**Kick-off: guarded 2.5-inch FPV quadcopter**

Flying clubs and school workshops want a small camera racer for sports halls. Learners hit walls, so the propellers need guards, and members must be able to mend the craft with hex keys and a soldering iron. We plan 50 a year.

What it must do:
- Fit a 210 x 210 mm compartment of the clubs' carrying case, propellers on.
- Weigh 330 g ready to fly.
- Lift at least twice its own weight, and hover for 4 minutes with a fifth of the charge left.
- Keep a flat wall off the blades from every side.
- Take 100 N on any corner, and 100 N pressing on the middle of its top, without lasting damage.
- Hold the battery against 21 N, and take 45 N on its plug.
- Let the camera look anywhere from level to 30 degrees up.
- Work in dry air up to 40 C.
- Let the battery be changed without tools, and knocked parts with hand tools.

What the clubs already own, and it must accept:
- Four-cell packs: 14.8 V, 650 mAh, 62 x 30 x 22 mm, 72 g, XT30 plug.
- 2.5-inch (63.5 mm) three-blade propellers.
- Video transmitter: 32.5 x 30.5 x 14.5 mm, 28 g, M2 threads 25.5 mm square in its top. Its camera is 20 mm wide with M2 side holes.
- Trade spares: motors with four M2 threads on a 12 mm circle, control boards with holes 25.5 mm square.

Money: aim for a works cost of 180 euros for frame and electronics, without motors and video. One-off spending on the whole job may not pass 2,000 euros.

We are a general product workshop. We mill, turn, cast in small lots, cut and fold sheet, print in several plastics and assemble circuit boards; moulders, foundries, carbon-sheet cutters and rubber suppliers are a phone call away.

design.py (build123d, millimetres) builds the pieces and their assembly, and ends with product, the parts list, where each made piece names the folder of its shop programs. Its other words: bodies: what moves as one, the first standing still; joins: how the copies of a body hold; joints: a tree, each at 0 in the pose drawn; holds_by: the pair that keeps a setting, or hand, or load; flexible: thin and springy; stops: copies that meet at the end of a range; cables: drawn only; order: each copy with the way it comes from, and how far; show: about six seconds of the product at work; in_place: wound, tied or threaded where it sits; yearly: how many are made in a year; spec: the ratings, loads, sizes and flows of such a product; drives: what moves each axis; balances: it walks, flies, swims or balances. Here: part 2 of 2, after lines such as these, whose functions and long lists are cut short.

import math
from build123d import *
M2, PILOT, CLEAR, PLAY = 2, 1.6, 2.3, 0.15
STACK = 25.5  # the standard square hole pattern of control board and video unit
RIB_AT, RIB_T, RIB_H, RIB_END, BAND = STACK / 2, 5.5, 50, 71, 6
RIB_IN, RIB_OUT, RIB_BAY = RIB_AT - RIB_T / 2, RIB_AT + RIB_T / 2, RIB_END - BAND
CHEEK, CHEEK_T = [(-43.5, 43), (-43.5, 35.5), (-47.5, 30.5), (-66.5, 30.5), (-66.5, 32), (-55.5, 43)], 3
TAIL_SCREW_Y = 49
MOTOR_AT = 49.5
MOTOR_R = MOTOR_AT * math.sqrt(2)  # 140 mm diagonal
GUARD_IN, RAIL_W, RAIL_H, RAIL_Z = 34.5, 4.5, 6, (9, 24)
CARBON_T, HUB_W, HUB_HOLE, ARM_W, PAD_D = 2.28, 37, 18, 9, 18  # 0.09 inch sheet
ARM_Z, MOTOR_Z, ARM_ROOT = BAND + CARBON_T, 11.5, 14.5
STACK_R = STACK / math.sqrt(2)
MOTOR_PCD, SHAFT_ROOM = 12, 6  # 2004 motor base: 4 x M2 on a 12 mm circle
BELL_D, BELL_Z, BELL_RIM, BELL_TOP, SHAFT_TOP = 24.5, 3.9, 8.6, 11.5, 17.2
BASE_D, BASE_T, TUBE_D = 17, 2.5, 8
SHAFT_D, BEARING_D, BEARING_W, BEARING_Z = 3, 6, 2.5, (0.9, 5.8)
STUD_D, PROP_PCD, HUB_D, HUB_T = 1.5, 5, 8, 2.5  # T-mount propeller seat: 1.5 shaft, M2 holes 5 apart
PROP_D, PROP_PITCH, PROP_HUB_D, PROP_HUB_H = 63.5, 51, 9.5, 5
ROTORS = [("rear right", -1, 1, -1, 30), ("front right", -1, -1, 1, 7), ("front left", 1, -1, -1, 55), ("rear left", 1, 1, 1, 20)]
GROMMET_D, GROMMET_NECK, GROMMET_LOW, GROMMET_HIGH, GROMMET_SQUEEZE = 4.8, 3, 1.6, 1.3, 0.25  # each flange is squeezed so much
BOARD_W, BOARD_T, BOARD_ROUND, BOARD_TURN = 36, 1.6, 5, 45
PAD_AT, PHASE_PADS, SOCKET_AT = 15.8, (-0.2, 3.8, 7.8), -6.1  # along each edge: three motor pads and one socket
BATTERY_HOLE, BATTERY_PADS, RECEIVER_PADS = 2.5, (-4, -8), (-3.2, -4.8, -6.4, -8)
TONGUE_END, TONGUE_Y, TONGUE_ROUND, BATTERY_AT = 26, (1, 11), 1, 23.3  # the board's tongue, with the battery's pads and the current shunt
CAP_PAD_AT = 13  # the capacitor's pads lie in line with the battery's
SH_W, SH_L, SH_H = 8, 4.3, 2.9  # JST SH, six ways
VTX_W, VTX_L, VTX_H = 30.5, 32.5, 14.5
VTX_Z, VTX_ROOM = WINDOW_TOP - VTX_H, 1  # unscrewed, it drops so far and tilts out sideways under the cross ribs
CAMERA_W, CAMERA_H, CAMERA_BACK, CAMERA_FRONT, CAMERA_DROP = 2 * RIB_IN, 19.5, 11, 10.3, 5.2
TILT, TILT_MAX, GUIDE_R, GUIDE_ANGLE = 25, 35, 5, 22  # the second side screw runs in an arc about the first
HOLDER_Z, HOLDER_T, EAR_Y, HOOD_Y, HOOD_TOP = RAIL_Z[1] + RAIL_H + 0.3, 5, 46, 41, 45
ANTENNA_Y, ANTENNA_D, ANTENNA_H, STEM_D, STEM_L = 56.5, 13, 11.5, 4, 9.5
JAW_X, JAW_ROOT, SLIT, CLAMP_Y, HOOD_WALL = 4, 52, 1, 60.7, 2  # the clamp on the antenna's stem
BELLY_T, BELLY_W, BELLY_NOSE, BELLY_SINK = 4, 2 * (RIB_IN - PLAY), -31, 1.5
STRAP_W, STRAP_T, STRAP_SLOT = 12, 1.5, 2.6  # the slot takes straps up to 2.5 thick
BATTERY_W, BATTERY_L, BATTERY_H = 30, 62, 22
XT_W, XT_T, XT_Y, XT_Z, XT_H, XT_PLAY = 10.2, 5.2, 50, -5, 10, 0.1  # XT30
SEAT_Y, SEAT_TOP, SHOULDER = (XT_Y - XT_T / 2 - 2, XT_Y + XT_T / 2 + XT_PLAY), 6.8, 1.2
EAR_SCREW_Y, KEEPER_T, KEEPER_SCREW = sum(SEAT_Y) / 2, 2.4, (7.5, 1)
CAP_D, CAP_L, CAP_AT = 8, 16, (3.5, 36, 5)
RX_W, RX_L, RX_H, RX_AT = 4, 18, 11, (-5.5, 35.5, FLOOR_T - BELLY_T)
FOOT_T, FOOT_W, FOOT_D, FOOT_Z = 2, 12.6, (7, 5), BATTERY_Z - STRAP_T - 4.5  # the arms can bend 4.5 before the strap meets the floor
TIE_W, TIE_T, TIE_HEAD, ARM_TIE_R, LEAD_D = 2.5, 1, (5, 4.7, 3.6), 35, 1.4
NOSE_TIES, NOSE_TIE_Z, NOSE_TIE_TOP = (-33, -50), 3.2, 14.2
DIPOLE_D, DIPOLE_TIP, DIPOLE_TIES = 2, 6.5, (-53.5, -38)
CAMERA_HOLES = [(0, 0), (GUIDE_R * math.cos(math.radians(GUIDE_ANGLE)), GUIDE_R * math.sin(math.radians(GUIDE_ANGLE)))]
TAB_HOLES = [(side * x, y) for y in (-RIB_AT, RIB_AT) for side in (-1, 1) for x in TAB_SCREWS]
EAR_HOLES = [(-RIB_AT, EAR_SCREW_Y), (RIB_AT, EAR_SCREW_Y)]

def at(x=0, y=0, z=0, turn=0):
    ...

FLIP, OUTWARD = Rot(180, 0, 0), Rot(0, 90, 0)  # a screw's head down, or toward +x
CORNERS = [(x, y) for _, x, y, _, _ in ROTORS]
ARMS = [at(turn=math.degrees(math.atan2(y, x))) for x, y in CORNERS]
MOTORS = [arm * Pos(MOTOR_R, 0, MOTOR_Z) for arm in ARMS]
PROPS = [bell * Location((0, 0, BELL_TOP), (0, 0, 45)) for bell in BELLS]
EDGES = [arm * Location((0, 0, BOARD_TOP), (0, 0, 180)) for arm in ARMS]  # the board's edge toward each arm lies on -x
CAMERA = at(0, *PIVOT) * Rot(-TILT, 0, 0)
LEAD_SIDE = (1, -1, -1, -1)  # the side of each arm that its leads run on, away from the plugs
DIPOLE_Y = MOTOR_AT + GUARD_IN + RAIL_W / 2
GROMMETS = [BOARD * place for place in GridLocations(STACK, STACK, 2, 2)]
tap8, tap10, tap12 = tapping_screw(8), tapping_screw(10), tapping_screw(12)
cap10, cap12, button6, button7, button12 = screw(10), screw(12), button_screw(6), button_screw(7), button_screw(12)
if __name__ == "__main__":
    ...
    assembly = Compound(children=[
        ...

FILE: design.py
        *[at(x, y, -BELLY_T) * FLIP * tap8 for x, y in TAB_HOLES],  # Tab screw
        *[at(x, y, -BELLY_T) * FLIP * tap10 for x, y in EAR_HOLES],  # Ear screw
        *[at(side * KEEPER_SCREW[0], SEAT_Y[1] + KEEPER_T, KEEPER_SCREW[1], 90) * OUTWARD * tap8 for side in (-1, 1)],  # Keeper screw
        at(JAW_X, CLAMP_Y, HOLDER_Z + HOLDER_T / 2) * OUTWARD * tap10,  # Stem screw-1
        *[at(x, TAIL_SCREW_Y, RIB_H) * tap12 for x in (-RIB_AT, RIB_AT)],  # Tail screw
        *[place * Pos(0, 0, BOARD_T + GROMMET_HIGH - GROMMET_SQUEEZE) * cap12 for place in GROMMETS],  # Board screw
        *[place * Pos(0, 0, BAND - FOOT_T - MOTOR_Z) * hole * FLIP * cap10 for place in MOTORS for hole in PolarLocations(MOTOR_PCD / 2, 4, 45)],  # Motor screw
        *[place * Pos(x, 0, PROP_HUB_H) * button7 for place in PROPS for x in (-PROP_PCD / 2, PROP_PCD / 2)],  # Propeller screw
        *[CAMERA * Location((side * (RIB_IN + CHEEK_T), y, z), (0, side * 90, 0)) * button6 for side in (-1, 1) for y, z in CAMERA_HOLES],  # Camera screw
    ])


def copies(name, last, first=1):
    return [f"{name}-{n}" for n in range(first, last + 1)]


def point(place, x=0, y=0, z=0):
    return [round(v, 2) for v in (place * Pos(x, y, z)).position]


def printed(folder, colour):
    return {"folder": folder, "material": "PA12", "finish": f"{colour} plastic"}


def thread(start, end, male=False, pitch=0.4):
    return {"male": male, "d": M2, "pitch": pitch, "from": start, "to": end}


def tapping(length):
    return {"bought": f"self-tapping socket screw M2 x {length}", "material": "steel", "finish": "blackened steel", "threads": [thread([0, 0, 0], [0, 0, -length], True, -0.6)]}


def button(length):
    return {"bought": f"button head socket screw M2 x {length} with locking patch", "material": "steel", "finish": "blackened steel", "threads": [thread([0, 0, 0], [0, 0, -length], True)]}


def holes(places, z0, z1):
    return [thread(point(place, z=z0), point(place, z=z1)) for place in places]


def motor_part(material, finish, grams, **more):
    return {"bought": "brushless outrunner motor 2004, 3150 KV, 16.8 V 12 A, shaft 1.5", "material": material, "finish": finish, "grams": grams, **more}


def lead(d, colour, *points):
    """A cable through points of the frame, or (body, point); at each it heads from the one before to the next."""
    points = [p if isinstance(p, tuple) else ("frame", p) for p in points]
    spots = [Vector(*p) for _, p in points]
    ways = [(spots[min(i + 1, len(spots) - 1)] - spots[i]).normalized() + (spots[i] - spots[max(i - 1, 0)]).normalized() if 0 < i < len(spots) - 1
            else spots[1] - spots[0] if i == 0 else spots[-1] - spots[-2] for i in range(len(spots))]
    return {"d": d, "finish": f"{colour} plastic", "through": [[body, p, [round(v, 2) for v in way.normalized()]] for (body, p), way in zip(points, ways)]}


def spot(x, y, z):
    return point(at(), x, y, z)


def phase_leads(arm, edge, side):
    pads = sorted(PHASE_PADS, key=lambda w: side * w)
    flank = side * (ARM_W / 2 + LEAD_D / 2 + 0.1)
    return [lead(LEAD_D, colour, point(arm, MOTOR_R - 6, side * (1 - k) * 1.5, MOTOR_Z + 1.2), point(arm, MOTOR_R - 13, side * (4.4 - 1.6 * k), MOTOR_Z + 1.2),
                 point(arm, MOTOR_R - 18 - 1.5 * k, flank + side * (1.8 - 0.9 * k), MOTOR_Z + 0.6), point(arm, ARM_TIE_R + 7, flank + side * 0.5, z + 0.3),
                 point(arm, ARM_TIE_R, flank, z), point(arm, ARM_TIE_R - 6, flank + side * 1.2, z + 1.5),
                 point(edge, -BOARD_W / 2 - 4, (w - flank) / 2, 0.3), point(edge, -PAD_AT, w, LEAD_D / 2))
            for k, (colour, w, z) in enumerate(zip((BLUE, GREY, BLACK), pads, (BAND + 1.2, BAND + 2.8, BAND + 4.4)))]


def video_wire(k, colour):
    """The harness is longer than it need be: the rest lies in a loop behind the camera."""
    pin, loop = SOCKET_AT + 2.5 - k, [Vector(*p) for p in HARNESS]
    twisted = []
    for i, centre in enumerate(loop):
        along = (loop[min(i + 1, len(loop) - 1)] - loop[max(i - 1, 0)]).normalized()
        twisted.append(spot(*centre + along.cross(Vector(1, 0, 0)).normalized().rotate(Axis((0, 0, 0), along), 72 * k + 30 * i) * 1.2))
    return lead(1.1, colour, point(EDGES[1], -BOARD_W / 2 - 1.5, pin, SH_H / 2), point(EDGES[1], -BOARD_W / 2 - 4, pin - 0.5, SH_H / 2), *twisted,
                spot(-3 - k, -VTX_L / 2, VTX_Z + 1.5))


def receiver_wire(k, colour):
    return lead(0.8, colour, point(EDGES[0], -PAD_AT, RECEIVER_PADS[k], 0.4), point(EDGES[0], -10, RECEIVER_PADS[k] + 1, 2),
                spot(RX_AT[0] - 1.5 + k, 13, 19.5), spot(RX_AT[0] - 1.5 + k, RX_AT[1] - 11, 18.5), spot(RX_AT[0] - 1.5 + k, RX_AT[1] - 7, RX_AT[2] + RX_H))


def power_leads(k, colour):
    """Battery to plug, socket to board, and capacitor to board."""
    x, pad = (-2.5, 2.5)[k], point(EDGES[3], -BATTERY_AT, BATTERY_PADS[1 - k], 1)
    leg = CAP_AT[0] + 0.7 * x
    return [lead(2.3, colour, spot(x, BATTERY_L / 2, -22), spot(x, 41, -22), spot(x, XT_Y - 2, -19), spot(x, XT_Y, XT_Z - 7)),
            lead(2.3, colour, spot(x, XT_Y, XT_Z + XT_H + 2), spot(x, XT_Y - 2, 14), spot(x + 2, 40, 19), spot(x + 9, 29, 20.5), pad),
            lead(1, colour, spot(leg, CAP_AT[1] - CAP_L / 2, CAP_AT[2] + 1), spot(leg - 0.5, 26.3, 11), spot(leg - 0.5, 25.5, 18), spot(leg + 2, 19, 19.5),
                 point(EDGES[3], -CAP_PAD_AT, BATTERY_PADS[1 - k], 0.5))]


def motor_copies(n):
    """The parts of motor n that stand, and those that turn."""
    return ([f"{name}-{n}" for name in ("Motor base", "Motor stator", "Motor winding")] + copies("Bearing outer ring", 2 * n, 2 * n - 1),
            [f"{name}-{n}" for name in ("Motor bell", "Flux ring", "Motor magnets", "Motor shaft", "Shaft clip")] + copies("Bearing inner ring", 2 * n, 2 * n - 1))


def put(names, way, travel):
    return {"put": names, "from": way, "travel": travel}


def rail_screws(level):
    return [put(copies("Rail screw", 8 * level + 2 * k + 2, 8 * level + 2 * k + 1), way, 12) for k, way in enumerate(([1, 0, 0], [0, 1, 0], [-1, 0, 0], [0, -1, 0]))]


BLACK, GREY, WHITE, BLUE, RED, YELLOW, COPPER = "#1a1a1a", "#9a9ca0", "#f2f2f0", "#4a68d0", "#e0563c", "#f0d040", "#b87850"
HARNESS = [(-5, -26, 15), (-3, -31, 10), (-3, -36, 12), (-4, -35.5, 19), (-4, -30, 25), (1, -31, 24), (1, -38, 17), (-1, -43, 11), (-6.5, -40, 10), (-7.5, -31, 11.5),
           (-8, -25.5, 17.5), (-7, -23, 25)]
COAX_Z = RAIL_Z[0] + RAIL_H + 0.6  # the receiver's antenna lead lies on the lower rail
ABOVE, BELOW = [0, 0, 1], [0, 0, -1]
PROPELLERS = ["Clockwise propeller-1", "Anticlockwise propeller-1", "Clockwise propeller-2", "Anticlockwise propeller-2"]
SPIN = {name: sense for name, _, _, sense, _ in ROTORS}
CABLE_TIE = {"bought": "cable tie 2.5 x 100, nylon, 80 N", "material": "pa66", "finish": "black plastic", "grams": 0.3, "flexible": True}
CAMERA_UNIT = "HD camera, 20 mm, for the video unit"

product = {
    "name": "HD One 2.5-inch guarded FPV quadcopter",
    "yearly": 50,
    "pieces": {
        "Carbon cross": {"folder": "carbon_cross", "material": "aluminium 7075-T6", "finish": "#7d8083 anodised",
                         "threads": holes(PolarLocations(STACK_R, 8), 0, CARBON_T)},
        "Left rib": printed("left_rib", "#77797c"),
        "Right rib": printed("right_rib", "#77797c"),
        "Cross rib": printed("cross_rib", "#77797c"),
        "Lower end rail": printed("lower_end_rail", "black"),
        "Lower side rail": printed("lower_side_rail", "black"),
        "Upper side rail": printed("upper_side_rail", "black"),
        "Tail rail": printed("tail_rail", "black"),
        "Nose rail": printed("nose_rail", "black"),
        "Right nose rail": printed("right_nose_rail", "black"),
        "Bumper": printed("bumper", "#e03a2a"),
        "Arm": printed("arm", "black"),
        "Foot": printed("foot", "black"),
        "Board tray": printed("board_tray", "#e03a2a"),
        "Belly plate": printed("belly_plate", "#77797c"),
        "Socket keeper": printed("socket_keeper", "#77797c"),
        "Tail holder": printed("tail_holder", "#e03a2a"),
        "Battery pad": {"folder": "battery_pad", "material": "rubber", "finish": "black rubber"},
        "Control board": {"folder": "control_board", "material": "FR4", "finish": "black plastic"},
        "Grommet": {"bought": "silicone damping grommet M2 for a 3 mm hole", "material": "silicone", "finish": "#8d9094 plastic", "grams": 0.06},
        "Video socket": {"bought": "JST SH socket SM06B-SRSS-TB, 6 ways, 1 A", "material": "PA6", "finish": "#e6dfb8 plastic", "grams": 0.15},
        "Video plug": {"bought": "JST SH plug SHR-06V-S, keyed, 6 ways, 1 A", "material": "PA6", "finish": "#e6dfb8 plastic", "grams": 0.05},
        "USB socket": {"bought": "USB micro-B socket", "material": "stainless steel", "finish": "stainless steel", "grams": 0.2},
        "Motor base": motor_part("aluminium 7075", "black anodised", 1.3, threads=holes(PolarLocations(MOTOR_PCD / 2, 4, 45), 0, BASE_T)),
        "Motor stator": motor_part("silicon steel", "#6f9f55 paint", 3.6),
        "Motor winding": motor_part("copper", "#d9a520 paint", 4.0),
        "Bearing outer ring": motor_part("bearing steel", "steel", 0.2),
        "Bearing inner ring": motor_part("bearing steel", "steel", 0.1),
        "Motor bell": motor_part("aluminium 7075", "aluminium", 1.2, threads=holes(PolarLocations(PROP_PCD / 2, 4, 45), BELL_TOP, BELL_TOP - HUB_T)),
        "Flux ring": motor_part("steel", "black paint", 2.3),
        "Motor magnets": motor_part("neodymium", "nickel", 2.3),
        "Motor shaft": motor_part("hardened steel", "steel", 0.6),
        "Shaft clip": motor_part("spring steel", "blackened steel", 0.03),
        "Clockwise propeller": {"bought": "propeller 2.5 x 2, three blades, T-mount, clockwise", "material": "PC", "finish": "clear", "grams": 1.0},
        "Anticlockwise propeller": {"bought": "propeller 2.5 x 2, three blades, T-mount, anticlockwise", "material": "PC", "finish": "clear", "grams": 1.0},
        "Video unit": {"bought": "digital HD video transmitter, 7.4 to 26.4 V 12 W", "material": "aluminium", "finish": "#26272a paint", "grams": 28,
                       "threads": holes(GridLocations(STACK, STACK, 2, 2), VTX_H, VTX_H - 5.5)},
        "Camera": {"bought": CAMERA_UNIT, "material": "ABS", "finish": "#26272a plastic", "grams": 8.1,
                   "threads": [thread([s * CAMERA_W / 2, y, z], [s * (CAMERA_W / 2 - 4), y, z]) for s in (-1, 1) for y, z in CAMERA_HOLES]},
        "Camera lens": {"bought": CAMERA_UNIT, "material": "glass", "finish": "#06080a paint", "grams": 0.15},
        "Video antenna": {"bought": "stub antenna 5.8 GHz with coaxial lead", "material": "ABS", "finish": "black plastic", "grams": 3},
        "Receiver": {"bought": "radio receiver 2.4 GHz, 5 V 0.5 W, in shrink sleeve", "material": "FR4", "finish": "black plastic", "grams": 1},
        "Receiver antenna": {"bought": "T antenna 2.4 GHz with coaxial lead", "material": "PVC", "finish": "black plastic", "grams": 0.6},
        "Capacitor": {"bought": "electrolytic capacitor 220 uF 35 V, low ESR, 8 x 16", "material": "aluminium", "finish": "black plastic", "grams": 1.3},
        "Power socket": {"bought": "XT30 connector, male, 30 A", "material": "PA6", "finish": "yellow plastic", "grams": 0.9},
        "Battery plug": {"bought": "XT30 connector, female, 30 A, on the battery's leads", "material": "PA6", "finish": "yellow plastic", "grams": 0.9},
        # A racing pack has no fuse or protection chip: the board watches its voltage, and it is charged off the craft. Its balance lead is left off
        "Battery": {"bought": "lithium polymer battery 4S 14.8 V 650 mAh 75 C", "material": "lithium polymer", "finish": "#3a3632 plastic", "grams": 72},
        "Battery strap": {"bought": "hook-and-loop battery strap 12 x 160 with buckle", "material": "fabric", "finish": "black fabric", "grams": 2, "flexible": True},
        **dict.fromkeys(("Arm tie", "Antenna tie"), CABLE_TIE),
        "Harness tie": {**CABLE_TIE, "bought": "cable tie 2.5 x 150, nylon, 80 N"},  # it goes round both long ribs
        "Crossing screw": button(12),
        "Rail screw": tapping(10),
        "Splice screw": tapping(8),
        "Bumper screw": tapping(8),
        "Belly screw": button(12),
        "Tab screw": tapping(8),
        "Ear screw": tapping(10),
        "Keeper screw": tapping(8),
        "Stem screw": tapping(10),
        "Tail screw": tapping(12),
        "Board screw": {"bought": "ISO4762 M2x12 with locking patch", "finish": "blackened steel"},  # driven until its tip shows under the cross
        "Motor screw": {"bought": "ISO4762 M2x10 with locking patch", "finish": "blackened steel"},
        "Propeller screw": button(7),
        "Camera screw": button(6),
    },
    "bodies": {
        "frame": ["Carbon cross-1"],
        **{f"{name} rotor": [*motor_copies(n)[1], PROPELLERS[n - 1], *copies("Propeller screw", 2 * n, 2 * n - 1)] for n, name in enumerate(SPIN, 1)},
        "camera": ["Camera-1", "Camera lens-1", *copies("Camera screw", 4)],
    },
    "joins": [
        ["Video socket-1", "Control board-1", "solder"], ["USB socket-1", "Control board-1", "solder"],
        ["Video plug-1", "Video socket-1", "press"], ["Battery plug-1", "Power socket-1", "press"],  # plugs, held by their sprung contacts and pulled by hand
        ["Battery pad-1", "Belly plate-1", "glue"], ["Capacitor-1", "Belly plate-1", "glue"],
        ["Receiver-1", "Belly plate-1", "glue"],  # double-sided foam tape
        ["Video antenna-1", "Tail holder-1", "clamp"],
        ["Battery strap-1", "Battery-1", "tie"], ["Battery strap-1", "Belly plate-1", "tie"],  # closed by hook and loop
        *[[f"Arm tie-{n}", f"Arm-{n}", "tie"] for n in range(1, 5)],
        *[[tie, rib, "tie"] for tie in copies("Harness tie", 2) for rib in ("Left rib-1", "Right rib-1")],
        *[[tie, "Lower end rail-2", "tie"] for tie in copies("Antenna tie", 2)],
    ],
    "joints": [
        *[{"name": name, "type": "hinge", "on": "frame", "moves": f"{name} rotor", "at": point(place, z=BEARING_Z[1]), "axis": ABOVE} for name, place in zip(SPIN, MOTORS)],
        {"name": "camera tilt", "type": "hinge", "on": "frame", "moves": "camera", "at": point(CAMERA), "axis": [-1, 0, 0], "range": [-TILT, TILT_MAX - TILT],
         "holds_by": ["Camera screw-4", "Left rib-1"]},  # set by hand with the four side screws slackened; drawn tight, they clamp it to both cheeks
    ],
    "stops": [{"joint": "camera tilt", "at": end, "between": ["Camera screw-4", "Left rib-1"]} for end in (-TILT, TILT_MAX - TILT)],
    # 3150 rpm/V is 3.0 mN m an ampere above 0.8 A idling: 7 A steady, 12 A while speeding up, 46,600 rpm unloaded at 14.8 V.
    # At full throttle a propeller takes 14 mN m at 41,000 rpm and lifts 2.1 N (18 mN m and 2.7 N on a full pack); the craft hovers at about 27,000 rpm.
    "drives": [{"joint": name, "by": [f"Motor stator-{n}", f"Motor magnets-{n}"], "rated": 0.019, "peak": 0.034, "speed": 279000, "brake": False} for n, name in enumerate(SPIN, 1)],
    "balances": True,
    # Battery rail, 14.8 V (16.8 full), 7.2 A in a hover, 28 A at full throttle: battery, XT30, 16 AWG pair, the control board's current shunt; capacitor and surge diode behind it.
    #   Each motor: its own bridge on the board (transistors for 35 A), three 22 AWG leads, 12 A peak. No brake or encoder: back voltage gives the angle.
    #   Video unit: 0.9 A and serial data through the six-way harness; the camera hangs on it by one micro-coaxial cable, the antenna by another.
    # 12 V rail, regulator, 0.1 A: the four gate drivers.
    # 5 V rail, 1 A, through a diode each from the step-down converter and from USB: receiver (four wires), one 3.3 V regulator for the processors and one for the gyroscope.
    #   USB: a TVS array right behind the socket clamps both data lines and its 5 V.
    # Stop: the transmitter's arming switch and the cut on signal loss; the battery plug isolates.
    "cables": [
        *[wire for arm_place, edge, side in zip(ARMS, EDGES, LEAD_SIDE) for wire in phase_leads(arm_place, edge, side)],
        *[video_wire(k, colour) for k, colour in enumerate((RED, BLACK, WHITE, YELLOW, BLACK))],
        *[receiver_wire(k, colour) for k, colour in enumerate((BLACK, RED, WHITE, YELLOW))],
        *[wire for k, colour in enumerate((RED, BLACK)) for wire in power_leads(k, colour)],
        lead(2, "black", ("camera", point(CAMERA, 4, CAMERA_BACK, -CAMERA_DROP)), spot(4, -41.5, 19), spot(5, NOSE_TIES[0], NOSE_TIE_TOP - 1.3),
             spot(4.5, -26, 19), spot(4.5, -23, 28), spot(4.5, -VTX_L / 2, VTX_Z + 2)),
        lead(1.4, COPPER, spot(0, ANTENNA_Y, HOLDER_Z + HOLDER_T - STEM_L), spot(0, 52, 22.5), spot(-4, 43, 25.5), spot(-7, 38.5, 34), spot(-3, 38.5, 42), spot(4, 36, 42),
             spot(5, 27, 37), spot(3, VTX_L / 2, VTX_Z + 6)),
        lead(1.1, "black", spot(RX_AT[0], RX_AT[1] + RX_L / 2, 8), spot(-7, 51, 12), spot(-12, 60, COAX_Z + 0.3), spot(-22, 72, COAX_Z), spot(-30.5, 80, COAX_Z), spot(-35, 84.2, COAX_Z),
             spot(DIPOLE_TIES[1], DIPOLE_Y - 1.6, COAX_Z), spot(2.5 - MOTOR_AT, DIPOLE_Y - 1.6, COAX_Z)),
    ],
    "order": [
        {"put": ["Carbon cross-1"]},
        {"put": ["Left rib-1"], "path": [[0, 0, -2.3], [70, 0, 0]]},
        {"put": ["Right rib-1"], "path": [[0, 0, -2.3], [-70, 0, 0]]},
        put(["Belly plate-1"], BELOW, 25),
        put([*copies("Belly screw", 4), *copies("Ear screw", 2)], BELOW, 15),  # from here on the core is one rigid piece
        put(["Video unit-1"], [1, 0, 0], 80),
        put(copies("Cross rib", 2), ABOVE, 60),
        put(copies("Crossing screw", 4), ABOVE, 15),
        put(copies("Tab screw", 8), BELOW, 12),
        *[{"put": [f"Lower end rail-{n}"], "path": [[0, -way * 26, 0], [170, 0, 0]]} for n, way in ((1, -1), (2, 1))],
        *[{"put": [f"Lower side rail-{n}"], "path": [[-way * 26, 0, 0], [0, 0, 7.5], [0, 180, 0]]} for n, way in ((1, 1), (2, -1))],
        *rail_screws(0),
        *[{"put": [f"Arm-{n}"], "path": [[0, 0, 8], [x * 80, y * 80, 0]]} for n, (x, y) in enumerate(CORNERS, 1)],
        put(copies("Splice screw", 8), ABOVE, 12),
        {"put": ["Board tray-1"], "path": [[0, 0, 7], [-MOTOR_AT, -MOTOR_AT, 0], [0, 0, 50]]},
        # Power socket, capacitor and receiver are soldered to the board on the bench, come in with it on their leads, and drop into open seats
        {"group": "board", "steps": [{"put": ["Control board-1"]}, put(["Video socket-1", "USB socket-1"], ABOVE, 10), put(copies("Grommet", 4), ABOVE, 8)]},
        {"put": ["@board"], "path": [[0, 0, 4], [-MOTOR_AT, -MOTOR_AT, 0], [0, 0, 50]]},
        put(copies("Board screw", 4), ABOVE, 50),
        {"put": ["Power socket-1"], "path": [[0, 6, 0], [0, 0, 60]]},
        {"put": ["Socket keeper-1"], "path": [[0, 2, 0], [0, 0, 60]]},
        put(copies("Keeper screw", 2), [0, 1, 0], 12),
        put(["Capacitor-1", "Receiver-1"], ABOVE, 60),
        {"put": ["Video plug-1"], "path": [[-4, -4, 0], [-25, -25, 0], [0, 0, 40]]},
        {"put": ["Tail holder-1"], "path": [[0, 0, -4], [0, -5, 0], [45, 0, 0], [0, 0, 30]]},
        put(copies("Tail screw", 2), ABOVE, 15),
        {"put": ["Tail rail-1"], "path": [[0, -26, 0], [0, 0, -1], [190, 0, 0]]},
        # The motors' leads are soldered to the pads at the board's edges, from along each arm, while the upper guard is still open
        *[put(sum(motor_copies(n), []), ABOVE, 45) for n in range(1, 5)],
        put(copies("Foot", 4), BELOW, 45),
        put(copies("Motor screw", 16), BELOW, 50),
        *[{"put": [name], "path": [[way * 8, 0, 0], [0, 0, 30]]} for name, way in (("Nose rail-1", 1), ("Right nose rail-1", -1))],
        *[{"put": [f"Upper side rail-{n}"], "path": [[-way * 29, 0, 0], [0, 0, 7], [0, 180, 0]]} for n, way in ((1, 1), (2, -1))],
        *rail_screws(1),
        *[step for n, (x, y) in enumerate(CORNERS, 1) for step in (put([f"Bumper-{n}"], [x, y, 0], 10), put(copies("Bumper screw", 4 * n, 4 * n - 3), [x, y, 0], 15))],
        {"put": ["Camera-1", "Camera lens-1"], "path": [[0, 0, 45]]},
        put(copies("Camera screw", 2), [-1, 0, 0], 10),
        put(copies("Camera screw", 4, 3), [1, 0, 0], 10),
        put(["Video antenna-1"], ABOVE, 30),
        put(["Stem screw-1"], [1, 0, 0], 22),
        {"put": ["Receiver antenna-1"], "path": [[0, 0, 4.5], [0, -10, 0], [0, 0, 30]]},
        {"put": [*copies("Arm tie", 4), *copies("Harness tie", 2), *copies("Antenna tie", 2)], "in_place": "tied"},
        put(PROPELLERS, ABOVE, 30),
        put(copies("Propeller screw", 8), ABOVE, 12),
        put(["Battery pad-1"], BELOW, 10),
        put(["Battery-1"], BELOW, 20),
        {"put": ["Battery strap-1"], "in_place": "threaded"},
        put(["Battery plug-1"], BELOW, 15),
    ],
    "show": [
        {"move": {"camera tilt": -TILT}, "seconds": 0.8},
        {"move": {"camera tilt": TILT_MAX - TILT}, "seconds": 0.8},
        {"move": {name: 360 * sense for name, sense in SPIN.items()}, "seconds": 1.4},
        {"move": {name: 2520 * sense for name, sense in SPIN.items()}, "seconds": 3, "steady": True},
    ],
    "spec": {"size": [182, 182, None], "grams": 330, "volts": 14.8, "mates": [["Control board-1", "holes 25.5"], ["Carbon cross-1", "PCD 12"]],
             # A knock of 30 g on the cage's top and on a bumper; a thumb on the battery's plug; the battery in its strap; full thrust
             "loads": [{"on": "Cross rib-1", "newtons": 100, "way": BELOW, "at": spot(0, -RIB_AT, RIB_H)}, {"on": "Bumper-2", "newtons": 100, "way": [1, 1, 0]},
                       {"on": "Belly plate-1", "newtons": 45, "way": ABOVE, "at": spot(0, XT_Y, XT_Z + XT_H)},
                       {"on": "Belly plate-1", "newtons": 21, "way": BELOW, "at": spot(0, 0, -STRAP_SLOT)},
                       *[{"on": base, "newtons": 2.7, "way": ABOVE} for base in copies("Motor base", 4)]]},
}
